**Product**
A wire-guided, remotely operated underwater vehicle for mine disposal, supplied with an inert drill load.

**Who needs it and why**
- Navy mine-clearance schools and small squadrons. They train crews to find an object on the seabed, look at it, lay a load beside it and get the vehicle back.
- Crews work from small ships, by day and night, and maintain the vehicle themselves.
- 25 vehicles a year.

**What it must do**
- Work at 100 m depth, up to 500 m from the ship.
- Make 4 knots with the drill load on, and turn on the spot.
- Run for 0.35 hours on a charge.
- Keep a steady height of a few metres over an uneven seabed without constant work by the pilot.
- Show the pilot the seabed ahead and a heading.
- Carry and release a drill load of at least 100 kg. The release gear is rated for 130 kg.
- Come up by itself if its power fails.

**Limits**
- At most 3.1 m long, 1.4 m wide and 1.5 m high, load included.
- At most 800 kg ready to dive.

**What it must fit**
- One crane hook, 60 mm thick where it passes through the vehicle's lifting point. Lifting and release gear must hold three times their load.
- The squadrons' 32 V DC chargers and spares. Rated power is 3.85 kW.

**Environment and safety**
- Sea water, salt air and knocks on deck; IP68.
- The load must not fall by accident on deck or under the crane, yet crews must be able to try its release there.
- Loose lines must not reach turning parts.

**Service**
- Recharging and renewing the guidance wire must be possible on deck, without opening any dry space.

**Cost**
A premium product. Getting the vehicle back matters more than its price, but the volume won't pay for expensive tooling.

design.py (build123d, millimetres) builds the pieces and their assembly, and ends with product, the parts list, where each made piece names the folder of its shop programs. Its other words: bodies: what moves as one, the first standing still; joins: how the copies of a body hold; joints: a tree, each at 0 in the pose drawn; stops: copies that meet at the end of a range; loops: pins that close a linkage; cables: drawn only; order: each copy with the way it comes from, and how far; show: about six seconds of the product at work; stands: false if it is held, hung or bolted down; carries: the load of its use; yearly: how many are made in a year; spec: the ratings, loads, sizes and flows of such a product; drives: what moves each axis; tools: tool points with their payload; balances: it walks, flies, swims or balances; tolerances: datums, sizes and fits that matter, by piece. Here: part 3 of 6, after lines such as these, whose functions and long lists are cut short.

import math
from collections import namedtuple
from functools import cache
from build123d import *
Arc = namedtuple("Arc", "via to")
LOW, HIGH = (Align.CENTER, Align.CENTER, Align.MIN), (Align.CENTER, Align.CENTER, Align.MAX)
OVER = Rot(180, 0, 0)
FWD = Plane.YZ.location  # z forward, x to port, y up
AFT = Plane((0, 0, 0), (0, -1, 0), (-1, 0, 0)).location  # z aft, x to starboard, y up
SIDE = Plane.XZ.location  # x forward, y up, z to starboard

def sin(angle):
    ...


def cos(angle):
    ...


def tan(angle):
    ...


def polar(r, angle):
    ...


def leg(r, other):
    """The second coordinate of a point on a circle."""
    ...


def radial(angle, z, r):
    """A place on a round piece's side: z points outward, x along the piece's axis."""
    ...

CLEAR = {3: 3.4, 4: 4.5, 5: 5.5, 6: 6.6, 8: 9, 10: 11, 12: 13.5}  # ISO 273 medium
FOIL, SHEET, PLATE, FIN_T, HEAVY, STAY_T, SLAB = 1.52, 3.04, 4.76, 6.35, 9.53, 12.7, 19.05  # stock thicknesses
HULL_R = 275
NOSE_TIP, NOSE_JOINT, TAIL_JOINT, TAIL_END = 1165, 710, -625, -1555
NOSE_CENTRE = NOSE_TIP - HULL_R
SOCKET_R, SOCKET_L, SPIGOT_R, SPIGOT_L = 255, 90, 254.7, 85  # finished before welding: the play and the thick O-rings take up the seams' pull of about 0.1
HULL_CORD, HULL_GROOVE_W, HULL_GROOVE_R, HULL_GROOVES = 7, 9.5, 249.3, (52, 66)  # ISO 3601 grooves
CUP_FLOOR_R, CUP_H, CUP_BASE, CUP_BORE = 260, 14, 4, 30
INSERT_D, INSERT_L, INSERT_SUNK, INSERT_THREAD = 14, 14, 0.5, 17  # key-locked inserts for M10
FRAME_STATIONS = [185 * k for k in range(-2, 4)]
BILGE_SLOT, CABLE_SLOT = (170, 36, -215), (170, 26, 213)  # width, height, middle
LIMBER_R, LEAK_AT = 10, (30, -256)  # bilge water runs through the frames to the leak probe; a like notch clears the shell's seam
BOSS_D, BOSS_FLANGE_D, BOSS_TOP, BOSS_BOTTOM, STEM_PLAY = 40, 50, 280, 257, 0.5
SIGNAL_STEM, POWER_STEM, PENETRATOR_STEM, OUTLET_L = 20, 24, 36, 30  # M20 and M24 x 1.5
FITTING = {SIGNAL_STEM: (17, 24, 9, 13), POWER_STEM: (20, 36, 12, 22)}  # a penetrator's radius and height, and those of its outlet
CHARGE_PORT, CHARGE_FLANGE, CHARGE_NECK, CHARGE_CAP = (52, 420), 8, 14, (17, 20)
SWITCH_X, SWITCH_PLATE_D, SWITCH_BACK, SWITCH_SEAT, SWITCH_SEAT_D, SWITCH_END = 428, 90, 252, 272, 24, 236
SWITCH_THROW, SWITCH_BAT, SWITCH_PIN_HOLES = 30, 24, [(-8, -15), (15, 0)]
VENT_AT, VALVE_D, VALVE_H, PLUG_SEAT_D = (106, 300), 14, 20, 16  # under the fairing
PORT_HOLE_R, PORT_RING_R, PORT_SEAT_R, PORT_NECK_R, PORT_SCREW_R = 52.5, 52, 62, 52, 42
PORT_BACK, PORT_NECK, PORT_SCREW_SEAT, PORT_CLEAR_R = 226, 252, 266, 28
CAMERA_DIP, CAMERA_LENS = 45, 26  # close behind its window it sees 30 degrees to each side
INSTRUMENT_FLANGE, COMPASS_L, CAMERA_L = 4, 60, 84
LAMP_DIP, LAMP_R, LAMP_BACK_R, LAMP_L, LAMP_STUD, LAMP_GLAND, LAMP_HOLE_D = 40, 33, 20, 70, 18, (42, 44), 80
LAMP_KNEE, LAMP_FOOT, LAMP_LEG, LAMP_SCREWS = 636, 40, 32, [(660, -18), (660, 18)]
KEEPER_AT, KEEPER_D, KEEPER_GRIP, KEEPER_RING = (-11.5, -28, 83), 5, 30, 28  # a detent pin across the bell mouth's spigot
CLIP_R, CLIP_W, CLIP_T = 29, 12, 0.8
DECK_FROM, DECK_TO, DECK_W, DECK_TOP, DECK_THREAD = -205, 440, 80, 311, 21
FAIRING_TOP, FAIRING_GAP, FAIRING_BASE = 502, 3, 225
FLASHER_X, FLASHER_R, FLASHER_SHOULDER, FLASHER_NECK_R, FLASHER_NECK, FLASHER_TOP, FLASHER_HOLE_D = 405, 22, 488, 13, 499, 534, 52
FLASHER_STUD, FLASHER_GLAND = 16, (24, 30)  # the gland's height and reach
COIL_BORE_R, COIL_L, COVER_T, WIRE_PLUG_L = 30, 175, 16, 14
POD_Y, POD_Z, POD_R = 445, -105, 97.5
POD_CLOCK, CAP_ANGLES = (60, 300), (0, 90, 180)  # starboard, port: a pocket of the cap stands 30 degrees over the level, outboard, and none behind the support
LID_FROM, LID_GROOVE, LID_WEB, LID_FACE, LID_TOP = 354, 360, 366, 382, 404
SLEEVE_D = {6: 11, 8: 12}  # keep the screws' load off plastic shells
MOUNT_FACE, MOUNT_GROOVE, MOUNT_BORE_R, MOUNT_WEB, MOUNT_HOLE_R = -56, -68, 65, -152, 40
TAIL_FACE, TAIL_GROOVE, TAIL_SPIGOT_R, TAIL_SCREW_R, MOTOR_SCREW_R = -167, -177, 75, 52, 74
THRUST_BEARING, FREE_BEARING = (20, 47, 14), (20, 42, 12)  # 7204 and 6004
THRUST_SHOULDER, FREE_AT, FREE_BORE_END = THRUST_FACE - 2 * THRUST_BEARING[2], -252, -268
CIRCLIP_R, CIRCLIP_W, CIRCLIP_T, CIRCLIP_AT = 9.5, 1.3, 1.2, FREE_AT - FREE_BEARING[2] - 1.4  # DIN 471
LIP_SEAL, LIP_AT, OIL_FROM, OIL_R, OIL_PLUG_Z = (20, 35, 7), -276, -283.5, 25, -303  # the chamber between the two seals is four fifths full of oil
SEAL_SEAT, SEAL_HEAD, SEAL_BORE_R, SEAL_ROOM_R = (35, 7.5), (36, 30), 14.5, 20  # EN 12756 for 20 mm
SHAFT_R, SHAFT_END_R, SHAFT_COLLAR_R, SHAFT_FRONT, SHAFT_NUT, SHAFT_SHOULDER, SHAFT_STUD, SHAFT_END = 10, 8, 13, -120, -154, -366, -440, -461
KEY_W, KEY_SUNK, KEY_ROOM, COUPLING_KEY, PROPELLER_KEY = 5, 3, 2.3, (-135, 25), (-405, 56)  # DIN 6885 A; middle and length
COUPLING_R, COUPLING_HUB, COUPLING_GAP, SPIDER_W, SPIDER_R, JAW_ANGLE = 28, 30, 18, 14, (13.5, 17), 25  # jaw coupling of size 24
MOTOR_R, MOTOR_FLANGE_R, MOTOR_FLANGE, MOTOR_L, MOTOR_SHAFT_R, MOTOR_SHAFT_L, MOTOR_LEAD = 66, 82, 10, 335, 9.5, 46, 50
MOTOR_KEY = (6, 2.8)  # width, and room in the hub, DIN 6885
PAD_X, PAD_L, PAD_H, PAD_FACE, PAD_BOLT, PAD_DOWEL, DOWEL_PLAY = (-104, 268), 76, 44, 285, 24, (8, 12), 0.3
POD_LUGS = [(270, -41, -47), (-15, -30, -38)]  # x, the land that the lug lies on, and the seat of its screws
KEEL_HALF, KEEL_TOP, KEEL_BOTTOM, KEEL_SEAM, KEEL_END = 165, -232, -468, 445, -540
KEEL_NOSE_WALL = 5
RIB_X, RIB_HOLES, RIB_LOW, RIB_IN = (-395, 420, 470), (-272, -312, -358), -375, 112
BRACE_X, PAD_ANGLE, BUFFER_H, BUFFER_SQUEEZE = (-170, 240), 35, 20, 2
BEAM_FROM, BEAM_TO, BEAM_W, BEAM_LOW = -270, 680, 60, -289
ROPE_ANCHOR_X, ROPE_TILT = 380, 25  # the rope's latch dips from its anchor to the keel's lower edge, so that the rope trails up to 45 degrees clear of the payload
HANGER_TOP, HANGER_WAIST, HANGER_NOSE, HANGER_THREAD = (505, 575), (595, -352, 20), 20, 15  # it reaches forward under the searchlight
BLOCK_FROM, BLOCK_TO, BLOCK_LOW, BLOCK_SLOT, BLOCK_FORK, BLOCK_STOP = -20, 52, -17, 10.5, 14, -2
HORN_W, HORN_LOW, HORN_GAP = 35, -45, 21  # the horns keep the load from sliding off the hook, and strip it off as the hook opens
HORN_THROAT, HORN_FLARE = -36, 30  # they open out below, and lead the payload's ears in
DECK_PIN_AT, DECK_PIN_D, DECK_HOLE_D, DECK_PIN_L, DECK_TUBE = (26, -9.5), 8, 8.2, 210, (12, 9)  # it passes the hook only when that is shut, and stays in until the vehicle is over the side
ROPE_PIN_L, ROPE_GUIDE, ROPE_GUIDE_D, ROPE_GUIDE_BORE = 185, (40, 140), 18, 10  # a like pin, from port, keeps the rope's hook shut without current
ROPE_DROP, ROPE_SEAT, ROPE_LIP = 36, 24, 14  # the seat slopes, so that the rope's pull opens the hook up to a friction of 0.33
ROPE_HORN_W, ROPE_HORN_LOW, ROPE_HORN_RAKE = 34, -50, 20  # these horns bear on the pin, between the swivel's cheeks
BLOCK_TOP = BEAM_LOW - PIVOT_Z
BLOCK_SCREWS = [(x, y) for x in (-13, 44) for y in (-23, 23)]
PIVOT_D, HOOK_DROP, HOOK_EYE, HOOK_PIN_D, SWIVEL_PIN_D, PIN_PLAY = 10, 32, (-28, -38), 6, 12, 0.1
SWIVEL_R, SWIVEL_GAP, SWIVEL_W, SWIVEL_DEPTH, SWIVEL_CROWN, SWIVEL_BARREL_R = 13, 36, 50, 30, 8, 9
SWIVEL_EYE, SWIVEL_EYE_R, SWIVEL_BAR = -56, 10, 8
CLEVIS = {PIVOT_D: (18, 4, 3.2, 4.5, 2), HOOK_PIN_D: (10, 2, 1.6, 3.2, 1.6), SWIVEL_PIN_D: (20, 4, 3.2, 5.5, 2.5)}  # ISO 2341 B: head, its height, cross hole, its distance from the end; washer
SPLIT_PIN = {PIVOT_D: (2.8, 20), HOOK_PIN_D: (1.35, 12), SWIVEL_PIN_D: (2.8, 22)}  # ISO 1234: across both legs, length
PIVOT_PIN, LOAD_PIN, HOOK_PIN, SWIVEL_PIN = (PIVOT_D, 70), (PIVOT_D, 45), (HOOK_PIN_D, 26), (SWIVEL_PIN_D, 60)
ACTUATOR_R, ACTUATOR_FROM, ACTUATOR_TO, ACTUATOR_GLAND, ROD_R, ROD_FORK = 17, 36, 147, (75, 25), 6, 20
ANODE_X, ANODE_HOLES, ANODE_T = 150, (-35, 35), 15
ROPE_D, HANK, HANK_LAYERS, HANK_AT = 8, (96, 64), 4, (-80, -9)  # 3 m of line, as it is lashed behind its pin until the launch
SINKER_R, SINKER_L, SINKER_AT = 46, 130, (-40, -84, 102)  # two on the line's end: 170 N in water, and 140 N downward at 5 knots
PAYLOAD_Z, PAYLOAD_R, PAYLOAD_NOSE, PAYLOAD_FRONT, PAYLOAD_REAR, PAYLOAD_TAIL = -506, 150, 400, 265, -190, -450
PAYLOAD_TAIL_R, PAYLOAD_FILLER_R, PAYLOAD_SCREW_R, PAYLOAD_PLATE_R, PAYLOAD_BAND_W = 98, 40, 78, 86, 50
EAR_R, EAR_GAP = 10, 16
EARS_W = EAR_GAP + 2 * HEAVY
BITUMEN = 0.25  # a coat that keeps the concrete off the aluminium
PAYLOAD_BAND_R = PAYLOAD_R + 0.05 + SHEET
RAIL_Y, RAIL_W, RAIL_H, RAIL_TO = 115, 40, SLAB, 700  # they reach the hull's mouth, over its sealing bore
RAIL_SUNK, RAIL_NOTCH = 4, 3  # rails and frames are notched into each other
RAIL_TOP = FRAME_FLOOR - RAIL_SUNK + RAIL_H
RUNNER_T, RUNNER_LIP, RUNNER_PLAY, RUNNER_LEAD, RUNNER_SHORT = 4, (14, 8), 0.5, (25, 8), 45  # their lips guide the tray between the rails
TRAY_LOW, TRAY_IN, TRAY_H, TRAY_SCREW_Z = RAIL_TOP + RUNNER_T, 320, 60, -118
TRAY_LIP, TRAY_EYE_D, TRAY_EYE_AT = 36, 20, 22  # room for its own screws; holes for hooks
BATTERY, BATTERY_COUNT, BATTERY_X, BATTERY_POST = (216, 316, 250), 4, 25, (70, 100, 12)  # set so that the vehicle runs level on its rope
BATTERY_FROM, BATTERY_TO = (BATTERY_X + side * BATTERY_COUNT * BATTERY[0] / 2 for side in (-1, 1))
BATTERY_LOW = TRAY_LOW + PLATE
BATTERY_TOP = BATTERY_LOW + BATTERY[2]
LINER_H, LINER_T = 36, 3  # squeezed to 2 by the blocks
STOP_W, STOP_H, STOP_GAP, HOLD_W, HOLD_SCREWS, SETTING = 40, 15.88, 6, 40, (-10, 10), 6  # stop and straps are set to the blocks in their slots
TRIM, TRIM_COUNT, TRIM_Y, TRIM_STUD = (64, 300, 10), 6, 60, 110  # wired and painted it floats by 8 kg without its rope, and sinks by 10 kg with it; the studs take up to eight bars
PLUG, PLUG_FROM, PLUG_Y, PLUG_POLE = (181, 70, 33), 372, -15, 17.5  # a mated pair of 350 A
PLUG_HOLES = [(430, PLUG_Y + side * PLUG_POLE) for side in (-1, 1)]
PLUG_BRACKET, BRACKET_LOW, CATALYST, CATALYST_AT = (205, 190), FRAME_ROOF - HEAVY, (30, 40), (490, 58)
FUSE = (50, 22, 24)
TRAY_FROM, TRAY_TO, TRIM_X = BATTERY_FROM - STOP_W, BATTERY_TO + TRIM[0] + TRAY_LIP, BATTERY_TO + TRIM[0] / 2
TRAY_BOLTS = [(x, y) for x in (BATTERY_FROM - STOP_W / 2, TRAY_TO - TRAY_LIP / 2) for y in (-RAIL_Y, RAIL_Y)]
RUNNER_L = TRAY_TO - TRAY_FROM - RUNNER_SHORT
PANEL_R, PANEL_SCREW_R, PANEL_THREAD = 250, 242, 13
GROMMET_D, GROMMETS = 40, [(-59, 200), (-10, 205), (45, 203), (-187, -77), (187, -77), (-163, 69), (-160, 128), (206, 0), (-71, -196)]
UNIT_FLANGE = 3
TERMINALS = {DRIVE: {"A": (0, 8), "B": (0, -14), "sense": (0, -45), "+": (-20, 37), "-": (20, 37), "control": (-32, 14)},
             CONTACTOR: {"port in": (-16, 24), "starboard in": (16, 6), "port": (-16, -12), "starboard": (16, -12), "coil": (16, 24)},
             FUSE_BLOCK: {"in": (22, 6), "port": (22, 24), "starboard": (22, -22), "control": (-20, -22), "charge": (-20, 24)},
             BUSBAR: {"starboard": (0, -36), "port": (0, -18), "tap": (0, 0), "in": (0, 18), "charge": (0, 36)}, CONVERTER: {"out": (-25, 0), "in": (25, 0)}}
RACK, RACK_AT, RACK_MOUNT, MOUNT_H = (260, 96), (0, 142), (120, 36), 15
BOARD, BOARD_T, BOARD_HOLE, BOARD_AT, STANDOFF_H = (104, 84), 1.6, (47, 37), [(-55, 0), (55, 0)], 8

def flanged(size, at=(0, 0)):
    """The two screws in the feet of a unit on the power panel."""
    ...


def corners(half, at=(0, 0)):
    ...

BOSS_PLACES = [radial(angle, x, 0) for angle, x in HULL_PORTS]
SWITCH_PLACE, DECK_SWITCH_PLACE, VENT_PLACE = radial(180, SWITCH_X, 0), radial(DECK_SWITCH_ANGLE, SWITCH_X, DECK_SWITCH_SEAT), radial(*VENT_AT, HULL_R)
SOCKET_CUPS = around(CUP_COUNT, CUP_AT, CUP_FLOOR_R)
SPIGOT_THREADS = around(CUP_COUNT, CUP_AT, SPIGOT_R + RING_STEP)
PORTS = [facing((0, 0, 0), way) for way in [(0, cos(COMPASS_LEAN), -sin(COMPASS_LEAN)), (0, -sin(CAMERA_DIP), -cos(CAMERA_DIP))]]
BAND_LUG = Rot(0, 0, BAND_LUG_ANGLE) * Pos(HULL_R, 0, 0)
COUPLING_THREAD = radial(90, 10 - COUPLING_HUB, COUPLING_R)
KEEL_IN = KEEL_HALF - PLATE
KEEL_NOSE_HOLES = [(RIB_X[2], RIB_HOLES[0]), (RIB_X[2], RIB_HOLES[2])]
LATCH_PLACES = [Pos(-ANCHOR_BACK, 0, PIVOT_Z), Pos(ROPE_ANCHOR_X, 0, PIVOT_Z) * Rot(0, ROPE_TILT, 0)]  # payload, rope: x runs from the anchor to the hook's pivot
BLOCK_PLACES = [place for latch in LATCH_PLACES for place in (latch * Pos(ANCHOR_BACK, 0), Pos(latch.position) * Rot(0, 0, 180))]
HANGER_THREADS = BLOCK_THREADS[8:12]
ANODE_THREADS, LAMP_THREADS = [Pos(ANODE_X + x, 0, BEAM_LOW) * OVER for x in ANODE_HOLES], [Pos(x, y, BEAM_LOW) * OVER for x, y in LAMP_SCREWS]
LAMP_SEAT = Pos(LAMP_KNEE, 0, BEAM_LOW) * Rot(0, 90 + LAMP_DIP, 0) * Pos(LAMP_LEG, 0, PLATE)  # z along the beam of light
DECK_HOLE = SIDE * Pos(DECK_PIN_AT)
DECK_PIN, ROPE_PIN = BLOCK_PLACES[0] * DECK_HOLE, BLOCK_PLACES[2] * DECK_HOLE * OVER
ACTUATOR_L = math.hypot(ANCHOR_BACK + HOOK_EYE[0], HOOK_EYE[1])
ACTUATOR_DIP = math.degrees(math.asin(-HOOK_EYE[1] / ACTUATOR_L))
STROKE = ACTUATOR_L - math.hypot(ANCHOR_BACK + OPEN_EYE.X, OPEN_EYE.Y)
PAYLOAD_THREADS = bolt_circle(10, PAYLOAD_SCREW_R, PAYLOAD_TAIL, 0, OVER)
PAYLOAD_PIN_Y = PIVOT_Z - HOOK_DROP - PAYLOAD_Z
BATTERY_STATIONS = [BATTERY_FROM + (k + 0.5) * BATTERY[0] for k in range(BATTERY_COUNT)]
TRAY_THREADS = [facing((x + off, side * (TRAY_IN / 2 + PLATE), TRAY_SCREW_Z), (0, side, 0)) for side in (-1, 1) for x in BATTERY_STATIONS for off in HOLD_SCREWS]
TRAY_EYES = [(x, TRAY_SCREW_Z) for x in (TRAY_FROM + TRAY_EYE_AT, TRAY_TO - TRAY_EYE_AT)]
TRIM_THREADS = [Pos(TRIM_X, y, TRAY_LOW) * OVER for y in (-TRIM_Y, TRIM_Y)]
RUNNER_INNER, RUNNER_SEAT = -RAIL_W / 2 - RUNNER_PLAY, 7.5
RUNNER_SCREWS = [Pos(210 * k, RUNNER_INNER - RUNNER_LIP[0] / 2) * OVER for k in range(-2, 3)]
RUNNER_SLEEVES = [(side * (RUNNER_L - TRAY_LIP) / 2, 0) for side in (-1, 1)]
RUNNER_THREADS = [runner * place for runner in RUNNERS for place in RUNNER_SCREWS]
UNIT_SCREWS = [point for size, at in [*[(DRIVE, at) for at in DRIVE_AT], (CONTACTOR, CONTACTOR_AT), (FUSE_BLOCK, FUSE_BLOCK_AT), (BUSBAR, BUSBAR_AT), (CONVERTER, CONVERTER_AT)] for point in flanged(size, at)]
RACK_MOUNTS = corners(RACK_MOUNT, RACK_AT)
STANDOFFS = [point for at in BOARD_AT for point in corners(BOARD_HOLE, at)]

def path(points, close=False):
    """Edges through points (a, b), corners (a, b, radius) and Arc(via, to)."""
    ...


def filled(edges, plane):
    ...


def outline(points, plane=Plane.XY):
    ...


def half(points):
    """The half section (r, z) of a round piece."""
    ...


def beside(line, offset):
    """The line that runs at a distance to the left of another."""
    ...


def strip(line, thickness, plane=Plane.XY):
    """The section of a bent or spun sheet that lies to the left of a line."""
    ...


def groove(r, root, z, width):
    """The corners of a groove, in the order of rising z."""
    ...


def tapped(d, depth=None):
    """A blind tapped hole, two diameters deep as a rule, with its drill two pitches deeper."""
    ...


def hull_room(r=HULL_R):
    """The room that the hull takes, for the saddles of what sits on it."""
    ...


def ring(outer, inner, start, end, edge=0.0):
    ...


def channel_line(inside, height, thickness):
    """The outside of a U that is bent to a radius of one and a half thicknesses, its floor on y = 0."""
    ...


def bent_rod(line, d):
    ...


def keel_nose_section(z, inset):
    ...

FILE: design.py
def make_keel_nose():
    with BuildPart() as nose:
        loft([keel_nose_section(z, 0) for z in (KEEL_BOTTOM, KEEL_TOP)], ruled=True)
        loft([keel_nose_section(z, KEEL_NOSE_WALL) for z in (KEEL_BOTTOM - 1, KEEL_TOP + 1)], ruled=True, mode=Mode.SUBTRACT)
        add(hull_room(HULL_R + FAIRING_GAP), mode=Mode.SUBTRACT)
        with Locations(*[SIDE * Pos(x, z) for x, z in KEEL_NOSE_HOLES]):
            Hole(SLEEVE_D[8] / 2 + 0.3)
        with Locations(LAMP_SEAT * Pos(0, 0, LAMP_L / 2)):
            Cylinder(LAMP_HOLE_D / 2, 2 * LAMP_L, align=LOW, mode=Mode.SUBTRACT)
        with Locations(ROPE_PIN * Pos(0, 0, ROPE_GUIDE[1])):  # leads the rope's pin to its block
            Cylinder(ROPE_GUIDE_D / 2, ROPE_GUIDE[1] - ROPE_GUIDE[0], align=HIGH)
            Hole(ROPE_GUIDE_BORE / 2, ROPE_GUIDE[1])
    return nose.part


LAMP_BRACKET_LINE = path([(LAMP_KNEE + LAMP_FOOT, BEAM_LOW), (LAMP_KNEE, BEAM_LOW, 2.5 * PLATE), (LAMP_KNEE - (LAMP_LEG + 16) * sin(LAMP_DIP), BEAM_LOW - (LAMP_LEG + 16) * cos(LAMP_DIP))])


def make_lamp_bracket():
    with BuildPart() as bracket:
        extrude(strip(LAMP_BRACKET_LINE, PLATE, Plane.XZ), BEAM_W / 2, both=True)
        for d, places in ((6, LAMP_THREADS), (10, [LAMP_SEAT])):
            with Locations(*places):
                Hole(CLEAR[d] / 2, PLATE + 1)
    return bracket.part

def hanger_outline():
    seat = [(BLOCK_PLACES[2] * Pos(x, 0, BLOCK_TOP + rise)).position for x, rise in ((BLOCK_FROM, 0), (BLOCK_TO, 0), (BLOCK_TO, HANGER_NOSE))]
    return outline([*[(point.X, point.Z) for point in seat], HANGER_WAIST, *[(x, BEAM_LOW) for x in HANGER_TOP[::-1]]], Plane.XZ)


def make_rope_hanger():
    with BuildPart() as hanger:
        extrude(hanger_outline(), BEAM_W / 2, both=True)
        with Locations(*HANGER_THREADS):
            add(tapped(6, HANGER_THREAD), mode=Mode.SUBTRACT)
    return hanger.part


@cache
def make_anchor_block():
    with BuildPart() as block:
        with BuildSketch(Plane.XY.offset(BLOCK_LOW)):
            with Locations(((BLOCK_FROM + BLOCK_TO) / 2, 0)):
                Rectangle(BLOCK_TO - BLOCK_FROM, BEAM_W)
            with Locations((BLOCK_FORK - 25, 0)):
                SlotCenterToCenter(50, BLOCK_SLOT, mode=Mode.SUBTRACT)
            with Locations(*BLOCK_SCREWS):
                Circle(CLEAR[6] / 2, mode=Mode.SUBTRACT)
        extrude(amount=BLOCK_TOP - BLOCK_LOW)
        with Locations(SIDE):
            Hole((PIVOT_D + PIN_PLAY) / 2)
    return block.part


def horned_block(width, low, notch):
    """The anchor's block with horns under it, a notch across these, and a channel for the hook."""
    with BuildPart() as block:
        with Locations((0, 0, BLOCK_LOW)):
            Box(-2 * BLOCK_FROM, width, BLOCK_LOW - low, align=HIGH)
        extrude(outline(notch, Plane.XZ), width, both=True, mode=Mode.SUBTRACT)
        add(make_anchor_block())
        with Locations((0, 0, BLOCK_STOP)):
            Box(4 * BLOCK_TO, BLOCK_SLOT, 60, align=HIGH, mode=Mode.SUBTRACT)  # its roof is the hook's hard stop
        with Locations(SIDE):
            Hole((PIVOT_D + PIN_PLAY) / 2)
        with Locations(DECK_HOLE):
            Hole(DECK_HOLE_D / 2)
    return block.part


def make_latch_block():
    side = [(HORN_GAP / 2, BLOCK_LOW), (HORN_GAP / 2, HORN_THROAT), (HORN_GAP / 2 + (HORN_THROAT - HORN_LOW) * tan(HORN_FLARE), HORN_LOW)]
    return horned_block(HORN_W, HORN_LOW, side + [(-x, z) for x, z in side[::-1]])


def rope_notch(low):
    """Round over the pin; in front it is plumb once the block is tilted, and behind it is raked, so that a rope that trails slides off too."""
    r = SWIVEL_PIN_D / 2 + 0.3
    front, rear = (Vector(*polar(r, angle)) - Vector(0, ROPE_DROP) for angle in (ROPE_TILT, 180 - ROPE_HORN_RAKE))
    return [(front.X + (front.Y - low) * tan(ROPE_TILT), low), (front.X, front.Y), Arc((0, r - ROPE_DROP), (rear.X, rear.Y)), (rear.X - (rear.Y - low) * tan(ROPE_HORN_RAKE), low)]


def make_rope_block():
    return horned_block(ROPE_HORN_W, ROPE_HORN_LOW, rope_notch(ROPE_HORN_LOW))


DECK_TUBE_ENDS = (BEAM_W / 2, KEEL_IN - 1)


def make_deck_tube():
    with BuildPart() as tube:
        add(ring(DECK_TUBE[0] / 2, DECK_TUBE[1] / 2, *DECK_TUBE_ENDS))
        chamfer(tube.faces().sort_by(Axis.Z)[-1].inner_wires()[0].edges(), 1)
    return tube.part


def hook_plate(bill):
    """The hook round its pivot, with its tail and its eye; bill runs from the throat's top round the tip."""
    boss, heel = 13, HOOK_EYE[0] - 9
    with BuildPart() as hook:
        extrude(outline([(-boss, boss, boss - 1), (boss, boss, boss - 1), (boss, BLOCK_STOP, 1), (36, BLOCK_STOP, 2), (36, -17, 5), (9, -19, 4), *bill,
                         (heel, HOOK_EYE[1] - 9, 9), (heel, HOOK_EYE[1] + 6, 9), (-boss, 0)]), HEAVY / 2, both=True)
        Hole((PIVOT_D + PIN_PLAY) / 2)
        with Locations(HOOK_EYE):
            Hole((HOOK_PIN_D + PIN_PLAY) / 2)
        with Locations(DECK_PIN_AT):
            Hole(DECK_HOLE_D / 2)
    return hook.part


def make_hook():
    """The throat is an arc about the pivot, so that the load doesn't turn the hook."""
    seat, throat = HOOK_DROP + PIVOT_D / 2, PIVOT_D / 2 + 0.5
    return hook_plate([(3, 2 * throat - seat, 3), (0, 2 * throat - seat), Arc((-throat, throat - seat), (0, -seat)), Arc(polar(seat, -82), polar(seat, -74)), (*polar(seat + 9, -76), 3), (-2, -seat - 10, 30)])


def make_rope_hook():
    """The seat falls toward the tip: 2000 N along the latch's axis ask 40 N m of the actuator, and open the hook once that lets go."""
    up, throat = Vector(*polar(1, 90 - ROPE_SEAT)), SWIVEL_PIN_D / 2 + 0.5
    seat = Vector(0, -ROPE_DROP) - up * (SWIVEL_PIN_D / 2)
    centre, tip = seat + up * throat, seat + Vector(*polar(ROPE_LIP, -ROPE_SEAT))
    top = centre.Y + throat
    return hook_plate([(4, top, 3), (centre.X, top), Arc((centre.X - throat, centre.Y), (seat.X, seat.Y)), (tip.X, tip.Y), (tip.X - 1, tip.Y - 7, 3), (-8, tip.Y - 8, 30)])


# ---------------------------------------------------------------- inert payload
PAYLOAD_NOSE_LINE = path([(0, -PAYLOAD_NOSE), (PAYLOAD_R, -PAYLOAD_NOSE, 130), (PAYLOAD_R, -PAYLOAD_FRONT)])
PAYLOAD_TAIL_LINE = path([(PAYLOAD_FILLER_R, PAYLOAD_TAIL), (PAYLOAD_TAIL_R, PAYLOAD_TAIL, 15), (PAYLOAD_R, PAYLOAD_REAR - 110, 560), (PAYLOAD_R, PAYLOAD_REAR)])


def make_payload_nose():
    with BuildPart() as nose:
        revolve(strip(PAYLOAD_NOSE_LINE, PLATE, Plane.XZ), Axis.Z)
    return nose.part


def make_payload_body():
    return ring(PAYLOAD_R, PAYLOAD_R - PLATE, PAYLOAD_REAR, PAYLOAD_FRONT)


def make_payload_tail():
    with BuildPart() as tail:
        revolve(strip(PAYLOAD_TAIL_LINE, PLATE, Plane.XZ), Axis.Z)
        with Locations(*PAYLOAD_THREADS):
            Hole(2, 2 * PLATE)  # M4
    return tail.part


def make_payload_band():
    return ring(PAYLOAD_BAND_R, PAYLOAD_BAND_R - SHEET, -PAYLOAD_BAND_W / 2, PAYLOAD_BAND_W / 2)


def make_payload_plate():
    with BuildPart() as plate:
        add(ring(PAYLOAD_PLATE_R, 0, PAYLOAD_TAIL - HEAVY, PAYLOAD_TAIL))
        with Locations(*PAYLOAD_THREADS):
            Hole(CLEAR[4] / 2)
    return plate.part


def make_payload_ear():
    foot = leg(PAYLOAD_BAND_R, EAR_GAP / 2) - PAYLOAD_PIN_Y
    with BuildPart() as ear:
        extrude(outline([(-EAR_R, foot), (EAR_R, foot), (EAR_R, 0), Arc((0, EAR_R), (-EAR_R, 0))]), HEAVY / 2, both=True)
        Hole((PIVOT_D + PIN_PLAY) / 2)
    return ear.part


def make_payload_filling():
    wall = PLATE + BITUMEN
    nose, tail = [edge.mirror(Plane.XZ) for edge in beside(PAYLOAD_NOSE_LINE, wall)], beside(PAYLOAD_TAIL_LINE, wall)
    with BuildPart() as filling:
        back = PAYLOAD_TAIL + wall
        revolve(filled([*tail, Edge.make_line(tail[-1] @ 1, nose[-1] @ 1), *nose, *path([(0, PAYLOAD_NOSE - wall), (0, back), (PAYLOAD_FILLER_R, back)])], Plane.XZ), Axis.Z)
        with Locations(*PAYLOAD_THREADS):
            Hole(2.5, PLATE + 3)  # round the greased screws
    return filling.part


# ---------------------------------------------------------------- battery tray and electrics
TRAY_LINE = channel_line(TRAY_IN, TRAY_H, PLATE)
TRAY_SLOT = [(-10, -17), (10, -7), (STOP_W / 2 + 1, -7), Arc((STOP_W / 2 + 8, 0), (STOP_W / 2 + 1, 7)), (10, 7), (-10, 17)]  # flared, from the rear edge
HOLD_DOWN_LINE = channel_line(TRAY_IN + 2 * PLATE, BATTERY_TOP + FOIL - TRAY_SCREW_Z + 12, FOIL)


@cache
def make_rail():
    with BuildPart() as rail:
        with BuildSketch():
            with Locations(((TRAY_FROM + RAIL_TO) / 2, 0)):
                Rectangle(RAIL_TO - TRAY_FROM, RAIL_W)
            with Locations(*[(x, side * RAIL_W / 2) for x in FRAME_STATIONS for side in (-1, 1)]):
                Rectangle(HEAVY + 0.6, 2 * RAIL_NOTCH, mode=Mode.SUBTRACT)
        extrude(amount=-RAIL_H)
        with Locations(*[(x, 0) for x, y in TRAY_BOLTS[::2]]):
            Hole(4)  # M8
    return rail.part


def runner_lip():
    end, (lead, inward) = RUNNER_L / 2, RUNNER_LEAD
    side = [(end, RUNNER_INNER - RUNNER_LIP[0]), (end, RUNNER_INNER - inward), (end - lead, RUNNER_INNER)]
    return outline(side + [(-x, y) for x, y in side[::-1]])


@cache
def make_tray_runner():
    with BuildPart() as runner:
        with Locations((0, RAIL_W / 2, 0)):
            Box(RUNNER_L, RAIL_W + RUNNER_PLAY + RUNNER_LIP[0], RUNNER_T, align=(Align.CENTER, Align.MAX, Align.MAX))
        extrude(runner_lip(), -RUNNER_T - RUNNER_LIP[1])
        with Locations(*[place * Pos(0, 0, RUNNER_SEAT) for place in RUNNER_SCREWS]):
            Hole(CLEAR[4] / 2)
            Cylinder(4, 10, align=LOW, mode=Mode.SUBTRACT)
        with Locations(*RUNNER_SLEEVES):
            Hole(SLEEVE_D[8] / 2 - 0.05)
    return runner.part


def make_battery_tray():
    with BuildPart() as tray:
        extrude(strip(TRAY_LINE, PLATE, Plane((TRAY_FROM, 0, TRAY_LOW), (0, 1, 0), (1, 0, 0))), TRAY_TO - TRAY_FROM)
        with BuildSketch(Plane.XY.offset(TRAY_LOW)):
            with Locations(*TRAY_BOLTS[2:]):
                Circle(CLEAR[8] / 2)
            with Locations((TRAY_FROM, -RAIL_Y), (TRAY_FROM, RAIL_Y)):
                add(outline(TRAY_SLOT))  # the rear edge slides under the stop, so that the tray comes out at the front
        extrude(amount=PLATE, mode=Mode.SUBTRACT)
        with Locations(*[SIDE * Pos(eye) for eye in TRAY_EYES]):
            Hole(TRAY_EYE_D / 2)
        for d, places in ((4, TRAY_THREADS + RUNNER_THREADS), (8, TRIM_THREADS)):  # tapped
            with Locations(*places):
                Hole(d / 2, 2 * PLATE)
    return tray.part


@cache
def make_tray_liner():
    with BuildPart() as liner:
        Box(BATTERY_TO - BATTERY_FROM, LINER_H, LINER_T, align=HIGH)
    return liner.part


def make_battery_stop():
    with BuildPart() as stop:
        with BuildSketch():
            Rectangle(STOP_W, TRIM[1])
            with Locations((0, -RAIL_Y), (0, RAIL_Y)):
                SlotCenterToCenter(SETTING, CLEAR[8], mode=Mode.SUBTRACT)
        extrude(amount=STOP_H)
    return stop.part


@cache
def trim_bar(thickness):
    with BuildPart() as bar:
        with BuildSketch():
            RectangleRounded(*TRIM[:2], 4)
            with Locations((0, -TRIM_Y), (0, TRIM_Y)):
                Circle(CLEAR[8] / 2, mode=Mode.SUBTRACT)
        extrude(amount=thickness)
    return bar.part


def make_trim_clamp():
    return trim_bar(HEAVY)


def make_plug_bracket():
    with BuildPart() as bracket:
        with Locations((sum(FRAME_STATIONS[-2:]) / 2, 0, 0)):
            Box(*PLUG_BRACKET, HEAVY, align=LOW)
        fillet(bracket.edges().filter_by(Axis.Z), 5)
        for d, points in ((6, PLUG_HOLES), (8, [CATALYST_AT])):  # tapped
            with Locations(*points):
                Hole(d / 2)
    return bracket.part


@cache
def make_hold_down():
    with BuildPart() as strap:
        extrude(strip(HOLD_DOWN_LINE, FOIL), HOLD_W / 2, both=True)
        with BuildSketch(Plane.YZ):
            with Locations(*[(BATTERY_TOP + FOIL - TRAY_SCREW_Z, z) for z in HOLD_SCREWS]):
                SlotCenterToCenter(SETTING, CLEAR[4])
        extrude(amount=TRAY_IN, both=True, mode=Mode.SUBTRACT)
    return strap.part


def make_power_panel():
    with BuildPart() as panel:
        with BuildSketch():
            Circle(PANEL_R)
            with Locations(*GROMMETS):
                Circle(GROMMET_D / 2, mode=Mode.SUBTRACT)
        extrude(amount=PLATE)
        with PolarLocations(PANEL_SCREW_R, 6, 30):
            Hole(CLEAR[6] / 2)
        with Locations(*UNIT_SCREWS, *RACK_MOUNTS):
            Hole(2)  # M4
    return panel.part


def make_board_rack():
    with BuildPart() as rack:
        with BuildSketch():
            RectangleRounded(*RACK, 8)
            with Locations(*corners(RACK_MOUNT)):
                Circle(CLEAR[4] / 2, mode=Mode.SUBTRACT)
            with Locations(*STANDOFFS):
                Circle(2.1, mode=Mode.SUBTRACT)
        extrude(amount=SHEET)
    return rack.part


def bare_board():
    with BuildPart() as board:
        with BuildSketch():
            Rectangle(*BOARD)
            with Locations(*corners(BOARD_HOLE)):
                Circle(1.6, mode=Mode.SUBTRACT)
        extrude(amount=BOARD_T)
    return board.part


def make_command_board():
    return bare_board()


def make_driver_board():
    return bare_board()


# ---------------------------------------------------------------- bought: fasteners and seals
FLATS = {4: 7, 6: 10, 8: 13, 10: 16, 12: 18, 20: 30, 24: 36}
SOCKET = {3: 2.5, 4: 3, 5: 4, 6: 5, 8: 6, 10: 8}


def turned(points):
    with BuildPart() as part:
        revolve(half(points), Axis.Z)
    return part.part


def hexagon(flats, start, end):
    with BuildPart() as part:
        with BuildSketch(Plane.XY.offset(start)):
            RegularPolygon(flats / 2, 6, major_radius=False)
        extrude(amount=end - start)
    return part.part


def screw(head, d, length, flats, top):
    with BuildPart() as part:
        revolve(half([(0, -length), (d / 2 - 0.5, -length), (d / 2, 0.5 - length), *head, (0, top)]), Axis.Z)
        add(hexagon(flats, top - 0.4 * d, top), mode=Mode.SUBTRACT)
    return part.part


@cache
def cap_screw(d, length):
    r = {3: 5.5, 4: 7, 5: 8.5, 6: 10, 8: 13, 10: 16}[d] / 2
    return screw([(d / 2, 0), (r, 0), (r, 0.9 * d), (r - 0.1 * d, d)], d, length, SOCKET[d], d)


@cache
def button_screw(d, length):
    r, top = {4: 7.6, 6: 10.5, 8: 14}[d] / 2, 0.55 * d
    return screw([(d / 2, 0), (r, 0), (r, 0.15 * top), Arc((0.72 * r, 0.7 * top), (0.42 * r, top))], d, length, 0.6 * d, top)


@cache
def sunk_screw(d, length):
    return screw([(d / 2, -0.62 * d), (1.12 * d, 0)], d, length, 2 * d / 3, 0)


@cache
def hex_bolt(d, length):
    with BuildPart() as bolt:
        Cylinder(d / 2, length, align=HIGH)
        add(hexagon(FLATS[d], 0, 0.625 * d))
    return bolt.part


@cache
def hex_nut(d, height, collar=0):
    with BuildPart() as nut:
        add(hexagon(FLATS[d], 0, height))
        Cylinder(0.45 * FLATS[d], height + collar, align=LOW)
        Hole(d / 2)
    return nut.part


def lock_nut(d):
    return hex_nut(d, *{4: (3.2, 1.8), 6: (5.2, 1.8), 8: (6.8, 2.4), 10: (8.4, 3), 12: (10.8, 3.6)}[d])


def make_cassette_nut():
    return turned([(3, 0), (6, 0), (6, 7.8), (12, 7.8), (12, 13.8), (3, 13.8)])


@cache
def washer(d):
    bore, outside, thickness = {6: (6.4, 12, 1.6), 8: (8.4, 16, 1.6), 10: (10.5, 20, 2), 12: (13, 24, 2.5)}[d]
    return ring(outside / 2, bore / 2, 0, thickness)


@cache
def sleeve(d, length):
    return ring(SLEEVE_D[d] / 2, CLEAR[d] / 2, 0, length)


@cache
def dowel(d, length):
    return ring(d / 2, 0, 0, length, d / 10)


@cache
def clevis_pin(d, length):
    head, height, hole, end, _ = CLEVIS[d]
    with BuildPart() as pin:
        revolve(half([(0, -length), (d / 2 - 0.6, -length), (d / 2, 1.5 - length), (d / 2, 0), (head / 2, 0), (head / 2, height - 1), (head / 2 - 1, height), (0, height)]), Axis.Z)
        with Locations(radial(180, end - length, 0)):
            Hole(hole / 2)
    return pin.part


@cache
def split_pin(d):
    """As fitted in a pin of that diameter, which lies along y: its eye is pushed home, and its legs are bent apart close behind the pin."""
    wire, length = SPLIT_PIN[d]
    gap = wire / 100
    with BuildPart() as pin:
        for side in (1, -1):
            with BuildSketch() as section:  # half-round wire
                Circle(wire / 2)
                with Locations((side * (gap - wire), 0)):
                    Rectangle(2 * wire, 2 * wire, mode=Mode.SUBTRACT)
            knee, tail = d - wire / 10, length - d
            sweep(section.sketch, path=Plane.XZ * Wire(path([(side * gap, 0), (side * gap, -knee, wire), (side * (gap + tail * sin(60)), -knee - tail * cos(60))])))
        with BuildLine(Plane.XZ) as eye_line:
            foot = TangentArc((-gap, 0), (-0.36 * wire, 0.92 * wire), tangent=(0, 1))
            eye = TangentArc(foot @ 1, (0.36 * wire, 0.92 * wire), tangent=foot % 1)
            TangentArc(eye @ 1, (gap, 0), tangent=eye % 1)
        sweep(section.sketch, path=eye_line.line)
    return pin.part


def make_keeper_pin():
    with BuildPart() as pin:
        r, tip = KEEPER_D / 2, -KEEPER_GRIP - 6
        revolve(half([(0, tip), (r - 0.7, tip), (r, tip + 0.7), (r, 0), (4, 0), (4, 2), (r, 2), (r, 10, 1), (0, 10)]), Axis.Z)
        with Locations((r - 0.55, 0, -KEEPER_GRIP - 1)):
            Sphere(1)
        with Locations(Rot(0, 90, 0) * Pos(-15.5, -10.5)):  # its ring, swung aft
            Torus(KEEPER_RING / 2 - 0.75, 0.75)
    return pin.part


def ball_lock_pin(length):
    r = DECK_PIN_D / 2
    return turned([(0, -length), (r - 2, -length), (r, 4 - length), (r, 0), (8, 0), (8, 14), (15, 18, 2), (15, 24, 2), (4, 24), (4, 27), (0, 27)])


@cache
def o_ring(bore, cord):
    with BuildPart() as part:
        Torus((bore + cord) / 2, cord / 2)
    return part.part


@cache
def parallel_key(length):
    with BuildPart() as key:
        with BuildSketch():
            SlotOverall(length, KEY_W)
        extrude(amount=KEY_W)
    return key.part


@cache
def make_screw_plug():
    with BuildPart() as plug:
        revolve(half([(0, -8), (4.5, -8), (5, -7.5), (5, 0), (7, 0), (7, 2.5), (6.5, 3), (0, 3)]), Axis.Z)
        add(hexagon(5, -2, 3), mode=Mode.SUBTRACT)
    return plug.part


@cache
def studded(d, height, thread, stud, tapped_depth=0):
    with BuildPart() as mount:
        Cylinder(d / 2, height, align=LOW)
        Cylinder(thread / 2, stud, align=HIGH)
        if tapped_depth:
            with Locations((0, 0, height)):
                Hole(thread / 2, tapped_depth)
    return mount.part


@cache
def make_hose_clip():
    foot = 6
    with BuildPart() as clip:
        for inset, mode in ((0, Mode.ADD), (CLIP_T, Mode.SUBTRACT)):
            extrude(outline([(-foot, inset), (foot, inset), Arc((0, 2 * CLIP_R - inset), (-foot, inset))], Plane.YZ), CLIP_W / 2, both=True, mode=mode)
        with Locations((0, 0, 2 * CLIP_R + 3.5)):
            Box(CLIP_W, 15, 8)
            Cylinder(3.5, 28, rotation=(90, 0, 0))
        Hole(CLEAR[4] / 2, 2)
    return clip.part


# ---------------------------------------------------------------- bought: thruster parts
@cache
def make_motor_stator():
    front, spigot = MOTOR_L, MOUNT_BORE_R - 0.05
    with BuildPart() as stator:
        revolve(half([(MOTOR_SHAFT_R + 0.1, -4), (spigot - 0.5, -4), (spigot, -3.5), (spigot, 0), (MOTOR_FLANGE_R, 0), (MOTOR_FLANGE_R, MOTOR_FLANGE), (MOTOR_R, MOTOR_FLANGE), (MOTOR_R, front, 6), (0, front),
                      (0, front - 14), (MOTOR_SHAFT_R + 0.1, front - 14), (MOTOR_SHAFT_R + 0.1, front - 34), (58, front - 34), (58, 235), (44.6, 235), (44.6, 35), (58, 35), (58, 14), (MOTOR_SHAFT_R + 0.1, 14)]), Axis.Z)
        with PolarLocations(MOTOR_SCREW_R, 6, 30):
            Hole(CLEAR[6] / 2, MOTOR_FLANGE + 1)
    return stator.part


@cache
def make_motor_rotor():
    r = MOTOR_SHAFT_R
    with BuildPart() as rotor:
        revolve(half([(0, -MOTOR_SHAFT_L), (r - 0.5, -MOTOR_SHAFT_L), (r, 0.5 - MOTOR_SHAFT_L), (r, 14.1), (13, 14.1), (13, 20), (40, 20, 8), (40, 35), (44, 35), (44, 235), (40, 235), (40, 252, 8),
                      (28, 252), (28, 292), (13, 292), (13, MOTOR_L - 34.1), (r, MOTOR_L - 34.1), (r, MOTOR_L - 15), (0, MOTOR_L - 15)]), Axis.Z)
        with Locations((r, 0, 16 - MOTOR_SHAFT_L)):
            Box(5, MOTOR_KEY[0], 26)  # its key
    return rotor.part


def sector(angle, start, end):
    with BuildPart() as part:
        revolve(outline(groove(COUPLING_R, SPIDER_R[1], start, end - start), Plane.XZ.rotated((0, 0, -angle / 2))), Axis.Z, angle)
    return part.part


@cache
def coupling_hub(bore_r, key_w, key_room):
    """Its four jaws stand on z = 0."""
    with BuildPart() as hub:
        add(ring(COUPLING_R, bore_r, -COUPLING_HUB, 0))
        with PolarLocations(0, 4, 22.5):
            add(sector(JAW_ANGLE, 0, (COUPLING_GAP + SPIDER_W) / 2))
        Box(bore_r + key_room, key_w, COUPLING_HUB, align=(Align.MIN, Align.CENTER, Align.MAX), mode=Mode.SUBTRACT)
        with Locations(COUPLING_THREAD):
            Hole(2.5, COUPLING_R)  # M5
    return hub.part


@cache
def make_coupling_spider():
    with BuildPart() as spider:
        add(ring(*SPIDER_R[::-1], -SPIDER_W / 2, SPIDER_W / 2))
        with PolarLocations(0, 8):
            add(sector(45 - JAW_ANGLE, -SPIDER_W / 2, SPIDER_W / 2))
    return spider.part


@cache
def bearing_ring(size, part_r, outer):
    bore, outside, width = size
    return ring(outside / 2, part_r + 0.3, 0, width, 0.3) if outer else ring(part_r, bore / 2, 0, width)


def make_shaft_nut():
    with BuildPart() as nut:
        revolve(half([(SHAFT_R, 0), (13, 0), (16, 1.5), (16, 9), (SHAFT_R, 9)]), Axis.Z)
        with PolarLocations(16, 4):
            Box(4, 4, 20, mode=Mode.SUBTRACT)
    return nut.part


def make_circlip():
    back, lug, gap = 2.6, 4, 3.6
    with BuildPart() as clip:
        with BuildSketch():
            with Locations((0, 0.2 * back)):
                Circle(CIRCLIP_R + 0.8 * back)
            Rectangle(gap + 2 * lug, CIRCLIP_R + lug, align=(Align.CENTER, Align.MAX))
            Circle(CIRCLIP_R + lug, mode=Mode.INTERSECT)
            Circle(CIRCLIP_R, mode=Mode.SUBTRACT)
            Rectangle(gap, 2 * CIRCLIP_R, align=(Align.CENTER, Align.MAX), mode=Mode.SUBTRACT)
            with Locations(*[(side * (gap + lug) / 2, -leg(CIRCLIP_R + lug / 2, (gap + lug) / 2)) for side in (-1, 1)]):
                Circle(1, mode=Mode.SUBTRACT)
        extrude(amount=CIRCLIP_T)
    return clip.part


def make_lip_seal():
    r, outside, w = LIP_SEAL[0] / 2, LIP_SEAL[1] / 2, LIP_SEAL[2]
    return turned([(r + 1.5, 0), (outside - 0.5, 0), (outside, 0.7), (outside, w), (outside - 2, w), (outside - 2, 2), (r + 2.3, 2), (r + 2.5, w - 0.5), (r + 1.5, w - 0.5), (r, 5), (r + 1.4, 2)])


def make_seal_head():
    r, length, grip = SEAL_HEAD[0] / 2, SEAL_HEAD[1], 0.97 * SHAFT_R  # the bellows is stretched onto the shaft
    return turned([(SHAFT_R + 1, 0), (14, 0), (14, 3), (r, 3), *groove(r, r - 3, 9, 15), (r, length), (grip, length), (grip, 16), (SHAFT_R + 1, 16)])


# ---------------------------------------------------------------- bought: hull fittings and instruments
def stem_profile(d):
    return [(0, -PENETRATOR_STEM), (d / 2 - 1, -PENETRATOR_STEM), (d / 2, 1 - PENETRATOR_STEM), (d / 2, 0)]


@cache
def hull_fitting(stem, outlet=True):
    r, height, outlet_r, outlet_h = FITTING[stem]
    with BuildPart() as fitting:
        revolve(half([*stem_profile(stem), (r, 0), (r, height, 2), (0, height)]), Axis.Z)
        if outlet:
            with Locations((OUTLET_L / 2, 0, outlet_h)):
                Cylinder(outlet_r, OUTLET_L, rotation=(0, 90, 0))
        else:
            with Locations((0, 0, height)):
                Hole(3, 6)
    return fitting.part


def make_charging_socket():
    r, neck, top = FITTING[POWER_STEM][0], POWER_STEM / 2, CHARGE_FLANGE + CHARGE_NECK
    return turned([*stem_profile(POWER_STEM), (r, 0), (r, CHARGE_FLANGE), (neck, CHARGE_FLANGE), (neck, top), (neck - 3, top), (neck - 3, CHARGE_FLANGE), (0, CHARGE_FLANGE)])


def make_charging_cap():
    (r, height), neck = CHARGE_CAP, POWER_STEM / 2
    return turned([(neck, 0), (r, 0), (r, height, 3), (0, height), (0, CHARGE_NECK + 1), (neck, CHARGE_NECK + 1)])


def make_relief_valve():
    with BuildPart() as valve:
        revolve(half([(0, -8), (4.5, -8), (5, -7.5), (5, 0), (VALVE_D / 2, 0), (VALVE_D / 2, 1), (5, 1), (5, VALVE_H, 2), (0, VALVE_H)]), Axis.Z)
        add(hexagon(VALVE_D, 1, 7))
    return valve.part


@cache
def make_switch_body():
    back = SWITCH_END - SWITCH_SEAT
    return turned([(0, back), (7, back), (7, back + 12), (8, back + 13), (8, 0), (11.5, 0), (11.5, 3), (6, 3), (6, 6), (4.05, 6), (4.05, -1.1), (0, -1.1)])


@cache
def make_switch_lever():
    """The toggle's bat, on its ball."""
    return turned([(0, -4), Arc((4, 0), polar(4, 60)), (3, SWITCH_BAT - 3), Arc(tuple(Vector(0, SWITCH_BAT - 3) + Vector(*polar(3, 45)))[:2], (0, SWITCH_BAT))])


def instrument(length, front):
    """A round unit with a flange, which looks out along z."""
    with BuildPart() as unit:
        revolve(half([(0, -length), (30, -length, 4), (30, -INSTRUMENT_FLANGE), (50, -INSTRUMENT_FLANGE), (50, 0), (PORT_CLEAR_R - 0.2, 0), (PORT_CLEAR_R - 0.2, 3), *front]), Axis.Z)
        with PolarLocations(PORT_SCREW_R, 4, 45):
            Hole(CLEAR[5] / 2)
    return unit.part


def make_camera():
    return instrument(CAMERA_L, [(21, 3), (21, CAMERA_LENS), (17, CAMERA_LENS), (17, CAMERA_LENS - 4), Arc((9, CAMERA_LENS - 2), (0, CAMERA_LENS - 1))])


def make_lamp():
    """It shines along z, and its gland looks to starboard."""
    glass = LAMP_R - 4
    with BuildPart() as lamp:
        revolve(half([(0, -LAMP_STUD), (5, -LAMP_STUD), (5, 0), (LAMP_BACK_R, 0), (LAMP_BACK_R, 8), (LAMP_R, 32), (LAMP_R, LAMP_L, 1), (glass, LAMP_L), (glass, LAMP_L - 8), (0, LAMP_L - 8)]), Axis.Z)
        with Locations(radial(270, LAMP_GLAND[0], LAMP_GLAND[1])):
            Cylinder(6, LAMP_GLAND[1] - glass, align=HIGH)
    return lamp.part


def make_lamp_glass():
    return ring(LAMP_R - 4, 0, LAMP_L - 8, LAMP_L - 1)


def make_compass():
    return instrument(COMPASS_L, [(25, 3), Arc((15, 14), (0, 18))])


def make_flasher():
    shoulder, neck = FLASHER_SHOULDER - DECK_TOP, FLASHER_NECK - DECK_TOP
    with BuildPart() as flasher:
        revolve(half([(0, -FLASHER_STUD), (5, -FLASHER_STUD), (5, 0), (FLASHER_R, 0), (FLASHER_R, shoulder), (FLASHER_NECK_R, shoulder), (FLASHER_NECK_R, neck), (0, neck)]), Axis.Z)
        with Locations((0, FLASHER_GLAND[1] / 2, FLASHER_GLAND[0])):
            Cylinder(6, FLASHER_GLAND[1], rotation=(90, 0, 0))
    return flasher.part


def make_flasher_lens():
    return turned([(0, 0), (FLASHER_NECK_R, 0), (FLASHER_NECK_R, FLASHER_TOP - FLASHER_NECK, 11), (0, FLASHER_TOP - FLASHER_NECK)])


def make_wire_plug():
    return turned([(0, -WIRE_PLUG_L), (5, -WIRE_PLUG_L), (6, 1 - WIRE_PLUG_L), (6, 0), (8, 0), (8, 5), (6, 5), (4, WIRE_PLUG_L), (0, WIRE_PLUG_L)])


# ---------------------------------------------------------------- bought: latches, rope, anode
@cache
def make_actuator_case():
    """Along x from its rear pin."""
    with BuildPart() as case:
        with BuildSketch():
            with Locations((ACTUATOR_FROM / 2, 0)):
                SlotCenterToCenter(ACTUATOR_FROM, 20)
            Circle((PIVOT_D + PIN_PLAY) / 2, mode=Mode.SUBTRACT)
        extrude(amount=5, both=True)
        revolve(outline([(ACTUATOR_FROM, 0), (ACTUATOR_FROM, ACTUATOR_R, 3), (ACTUATOR_TO, ACTUATOR_R, 5), (ACTUATOR_TO, ROD_R + 0.05), (ACTUATOR_TO - 60, ROD_R + 0.05), (ACTUATOR_TO - 60, 0)]), Axis.X)
        with Locations((ACTUATOR_GLAND[0], 0, -ACTUATOR_R + 2)):
            Cylinder(5, ACTUATOR_GLAND[1] - ACTUATOR_R + 2, align=HIGH)
    return case.part

@cache
def make_actuator_rod():
    fork = 20
    with BuildPart() as rod:
        with BuildSketch():
            with Locations((ACTUATOR_L + 6.5 - (fork + 8) / 2, 0)):
                SlotOverall(fork + 8, 13)
            with Locations((ACTUATOR_L, 0)):
                Circle((HOOK_PIN_D + PIN_PLAY) / 2, mode=Mode.SUBTRACT)
        extrude(amount=ROD_FORK / 2, both=True)
        start = ACTUATOR_TO - 60 + STROKE + 0.3
        revolve(outline([(start, 0), (start, ROD_R), (ACTUATOR_L - 15, ROD_R), (ACTUATOR_L - 15, 0)]), Axis.X)
        with Locations((ACTUATOR_L, 0, 0)):
            Box(30, 20, HEAVY + 0.6, mode=Mode.SUBTRACT)
    return rod.part


def make_rope_swivel():
    """A jaw swivel with its pin along z; the line is spliced to its eye."""
    crown, neck = -SWIVEL_DEPTH - SWIVEL_CROWN, SWIVEL_EYE + SWIVEL_EYE_R
    with BuildPart() as swivel:
        extrude(outline([(-SWIVEL_R, crown, 4), (SWIVEL_R, crown, 4), (SWIVEL_R, 0), Arc((0, SWIVEL_R), (-SWIVEL_R, 0))]), SWIVEL_W / 2, both=True)
        Box(3 * SWIVEL_R, 2 * SWIVEL_DEPTH, SWIVEL_GAP, mode=Mode.SUBTRACT)
        Hole((SWIVEL_PIN_D + PIN_PLAY) / 2)
        revolve(outline([(0, neck), (SWIVEL_BARREL_R, neck, 2), (SWIVEL_BARREL_R, crown), (0, crown)]), Axis.Y)
        with Locations((0, SWIVEL_EYE)):
            Torus(SWIVEL_EYE_R, SWIVEL_BAR / 2)
    return swivel.part


def make_drag_rope():
    """As it is stowed, from the swivel's pin: a spliced eye, a hank, and a forked end that runs through the sinkers to two stopper knots."""
    x, y, top = SINKER_AT
    low, splice = top - SINKER_L - ROPE_D, (SWIVEL_BAR + ROPE_D) / 2 - 2 * SWIVEL_EYE_R + 0.1
    with BuildPart() as rope:
        for k in range(HANK_LAYERS):
            with BuildPart() as layer:
                with BuildSketch(Plane.XY.offset(HANK_AT[1] - k * ROPE_D)):
                    with Locations((HANK_AT[0], 0)):
                        SlotOverall(*HANK)
                extrude(amount=-ROPE_D)
                fillet(layer.edges().filter_by(Plane.XY), ROPE_D / 2 - 1)
        with Locations((splice, 0, SWIVEL_EYE)):
            Torus(SWIVEL_EYE_R, ROPE_D / 2)
        add(Plane.XZ * bent_rod(path([(splice - SWIVEL_EYE_R, SWIVEL_EYE), (HANK_AT[0], SWIVEL_EYE, 12), (HANK_AT[0], low)]), ROPE_D - 0.4))
        add(Plane.YZ.offset(x) * bent_rod(path([(-y, top + ROPE_D), (-y, low, 6), (y, low, 6), (y, top + ROPE_D)]), ROPE_D))
        with Locations((x, -y, top + ROPE_D), (x, y, top + ROPE_D)):
            Sphere(ROPE_D + 1)
    return rope.part


@cache
def make_rope_sinker():
    bore = ROPE_D / 2 + 1
    return turned([(bore, -SINKER_L), (SINKER_R, -SINKER_L, 12), (SINKER_R, 0, 12), (bore, 0)])


def make_anode():
    with BuildPart() as anode:
        with BuildSketch():
            SlotOverall(120, 50)
            with Locations(*[(x, 0) for x in ANODE_HOLES]):
                Circle(CLEAR[6] / 2, mode=Mode.SUBTRACT)
        extrude(amount=ANODE_T)
    return anode.part


# ---------------------------------------------------------------- bought: supply
@cache
def make_battery():
    with BuildPart() as battery:
        Box(*BATTERY, align=LOW)
        fillet(battery.edges(), 8)
        with Locations(*[(side * BATTERY_POST[0], BATTERY_POST[1], BATTERY[2]) for side in (-1, 1)]):
            Cylinder(9, BATTERY_POST[2], align=LOW)
            Cylinder(4, BATTERY_POST[2], align=LOW, mode=Mode.SUBTRACT)  # M8
        with Locations(*[(x, y, BATTERY[2]) for x, y in corners((BATTERY_POST[0], 50), (0, -50))]):
            Cylinder(14, 6, align=LOW)  # a valve for each cell
    return battery.part


def make_battery_plug():
    """Both halves, mated; the front one is pulled off with the battery."""
    with BuildPart() as pair:
        with Locations((PLUG_FROM, PLUG_Y, 0)):
            Box(*PLUG, align=(Align.MIN, Align.CENTER, Align.MAX))
        fillet(pair.edges().filter_by(Axis.X), 4)
        with Locations(*PLUG_HOLES):
            Hole(CLEAR[6] / 2)
    return pair.part


def make_main_fuse():
    with BuildPart() as fuse:
        with Locations((FUSE[0] / 2 - 11, 0, 0)):
            Box(*FUSE, align=LOW)
        fillet(fuse.edges().filter_by(Axis.Z), 6)
        Cylinder(4, 9, align=HIGH)  # M8
    return fuse.part


@cache
def panel_unit(size):
    with BuildPart() as unit:
        Box(*size[:2], UNIT_FLANGE, align=LOW)
        Box(size[0] - 24, size[1], size[2] - 6, align=LOW)
        with Locations(*TERMINALS[size].values()):
            Cylinder(7.5, size[2], align=LOW)
        with Locations(*flanged(size)):
            Hole(CLEAR[4] / 2)
    return unit.part


def make_grommet():
    r = GROMMET_D / 2
    return turned([(r - 3, -2, 1), (r + 3, -2, 1), *groove(r + 3, r, 0, PLATE), (r + 3, PLATE + 2, 1), (r - 3, PLATE + 2, 1)])


def make_leak_probe():
    return turned([(0, -24), (2, -24), (2, -10), (4, -10), (4, 0), (6, 0), (6, 10), (0, 10)])


# ---------------------------------------------------------------- where each copy goes, from the hull's axis
def on(frames, places=(Location(),), lift=0):
    return [frame * place * Pos(0, 0, lift) for frame in frames for place in places]


def both(places):
    """Places on the starboard side, then their images to port."""
    planes = [Plane(place) for place in places]
    return [*places, *[Plane(*[(v.X, -v.Y, v.Z) for v in (plane.origin, plane.x_dir, plane.z_dir)]).location for plane in planes]]


def at(points, z=0):
    return [Pos(*point, z) for point in points]


def pinned(heads, pin, grip):
    """The places of the washers and the split pins of clevis pins."""
    d, length = pin
    return on(heads, lift=-grip - CLEVIS[d][4]), on(heads, [radial(180, CLEVIS[d][3] - length, d / 2 - 0.38 * SPLIT_PIN[d][0]) * Rot(0, 0, 90)])


def along(stations):
    return [Pos(0, 0, z) for z in stations]


SIDES = [Location(), Rot(0, 0, 180)]
HULL_JOINTS = [Pos(x, 0, 0) * AFT for x in (NOSE_JOINT, TAIL_JOINT)]
NOSE = Pos(NOSE_CENTRE, 0, 0) * AFT
NOSE_PORTS = on([NOSE], PORTS)  # compass, camera
PODS = [Pos(0, side * POD_Y, POD_Z) * FWD for side in (-1, 1)]  # starboard, port
TUBES = [pod * Rot(0, 0, clock) for pod, clock in zip(PODS, POD_CLOCK)]
WING = Pos(0, 0, POD_Z) * SIDE
LUGS = [[Pos(x, 0, 0) * side * WING for side in SIDES] for x, *_ in POD_LUGS]
PANEL = HULL_JOINTS[1] * Pos(0, 0, SPIGOT_L)
LEAK = FWD * Pos(*LEAK_AT, FRAME_STATIONS[-1] - HEAVY / 2) * OVER
RACK_PLACE = PANEL * Pos(*RACK_AT, PLATE + MOUNT_H)
BOARDS = on([RACK_PLACE], at(BOARD_AT, STANDOFF_H))  # command, driver
PIVOTS, ANCHORS = on(BLOCK_PLACES[::2], [SIDE]), on(LATCH_PLACES, [SIDE * Rot(0, 0, -ACTUATOR_DIP)])  # payload, rope
LOAD_PINS = [Pos((pivot * Pos(0, -drop)).position) * SIDE for pivot, drop in zip(PIVOTS, (HOOK_DROP, ROPE_DROP))]
PIVOT_HEADS, LOAD_HEADS, SWIVEL_HEADS = on([Pos(place.position) * SIDE for place in BLOCK_PLACES], lift=BEAM_W / 2), on(LOAD_PINS[:1], lift=EARS_W / 2), on(LOAD_PINS[1:], lift=SWIVEL_W / 2)
HOOK_HEADS = on(PIVOTS, [Pos(*HOOK_EYE) * Rot(0, 0, -90)], ROD_FORK / 2)
PIVOT_KEEPS, LOAD_KEEPS, HOOK_KEEPS = pinned(PIVOT_HEADS, PIVOT_PIN, BEAM_W), pinned(LOAD_HEADS, LOAD_PIN, EARS_W), pinned(HOOK_HEADS, HOOK_PIN, ROD_FORK)
SWIVEL_KEEPS, ROPE = pinned(SWIVEL_HEADS, SWIVEL_PIN, SWIVEL_W), Pos(LOAD_PINS[1].position)
PAYLOAD = Pos(0, 0, PAYLOAD_Z) * FWD
FITTINGS = on([FWD], BOSS_PLACES, BOSS_TOP)
FITTINGS[3] *= Rot(0, 0, 180)  # the wire's penetrator looks aft
SWITCHES = [FWD * SWITCH_PLACE * Pos(0, 0, SWITCH_SEAT), FWD * DECK_SWITCH_PLACE]  # main, deck
LEVERS = on(SWITCHES, [Pos(0, 0, 3) * Rot(SWITCH_THROW / 2, 0, 0)])
POD_FITTINGS = [pod * Pos(0, 0, LID_FACE) * turn for pod, turn in zip(PODS, SIDES)]
GUARD = Pos(FLASHER_X, 0, FLASHER_SHOULDER)
STOP_FEET, TRAY_FEET, TRIM_FEET = at(TRAY_BOLTS[:2], RAIL_TOP), at(TRAY_BOLTS[2:], RAIL_TOP), at([(TRIM_X, -TRIM_Y), (TRIM_X, TRIM_Y)], BATTERY_LOW)
STOP_LOW = RUNNER_T + STOP_GAP
TRIM_H = TRIM_COUNT * TRIM[2]
FUSE_PLACE = Pos(BATTERY_STATIONS[-1] + BATTERY_POST[0], BATTERY_POST[1], BATTERY_TOP + BATTERY_POST[2])
KEY_SEAT = Plane((SHAFT_END_R - KEY_SUNK, 0, 0), (0, 0, 1), (1, 0, 0)).location
SHAFT_HUBS, MOTOR_HUBS = on(PODS, lift=SHAFT_FRONT), on(PODS, [Pos(0, 0, SHAFT_FRONT + COUPLING_GAP) * OVER])
THRUST_AT = along([THRUST_SHOULDER, THRUST_SHOULDER + THRUST_BEARING[2]])

PLACES = {
    "Hull shell": [FWD], "Frame": on([FWD], along(FRAME_STATIONS)), "Spigot ring": HULL_JOINTS, "Socket ring": HULL_JOINTS,
    "Hull O-ring": on(HULL_JOINTS, along(HULL_GROOVES), HULL_GROOVE_W / 2), "Joint cup": on(HULL_JOINTS, SOCKET_CUPS), "Joint screw": on(HULL_JOINTS, SOCKET_CUPS, CUP_BASE),
    "Joint insert": on(HULL_JOINTS, SPIGOT_THREADS, -INSERT_SUNK),
    "Cable tray": [FWD * Pos(0, CABLE_SLOT[2] - CABLE_SLOT[1] / 2, sum(FRAME_STATIONS) / len(FRAME_STATIONS))], "Rail": [Pos(0, y, RAIL_TOP) for y in (-RAIL_Y, RAIL_Y)],
    "Power boss": on([FWD], BOSS_PLACES[:3]), "Hull boss": on([FWD], BOSS_PLACES[3:]), "Switch plate": [FWD * SWITCH_PLACE], "Deck beam": [Location()], "Keel beam": [Location()], "Rope hanger": [Location()],
    "Pod pad": [Pos(x, 0, 0) * side * WING for side in SIDES for x in PAD_X], "Band lug": on(SIDES, [FWD * BAND_LUG]),
    "Keel rib": [Pos(x, 0, 0) * side * FWD for side in SIDES for x in RIB_X], "Sway brace": [Pos(x, 0, 0) * side * FWD for side in SIDES for x in BRACE_X],
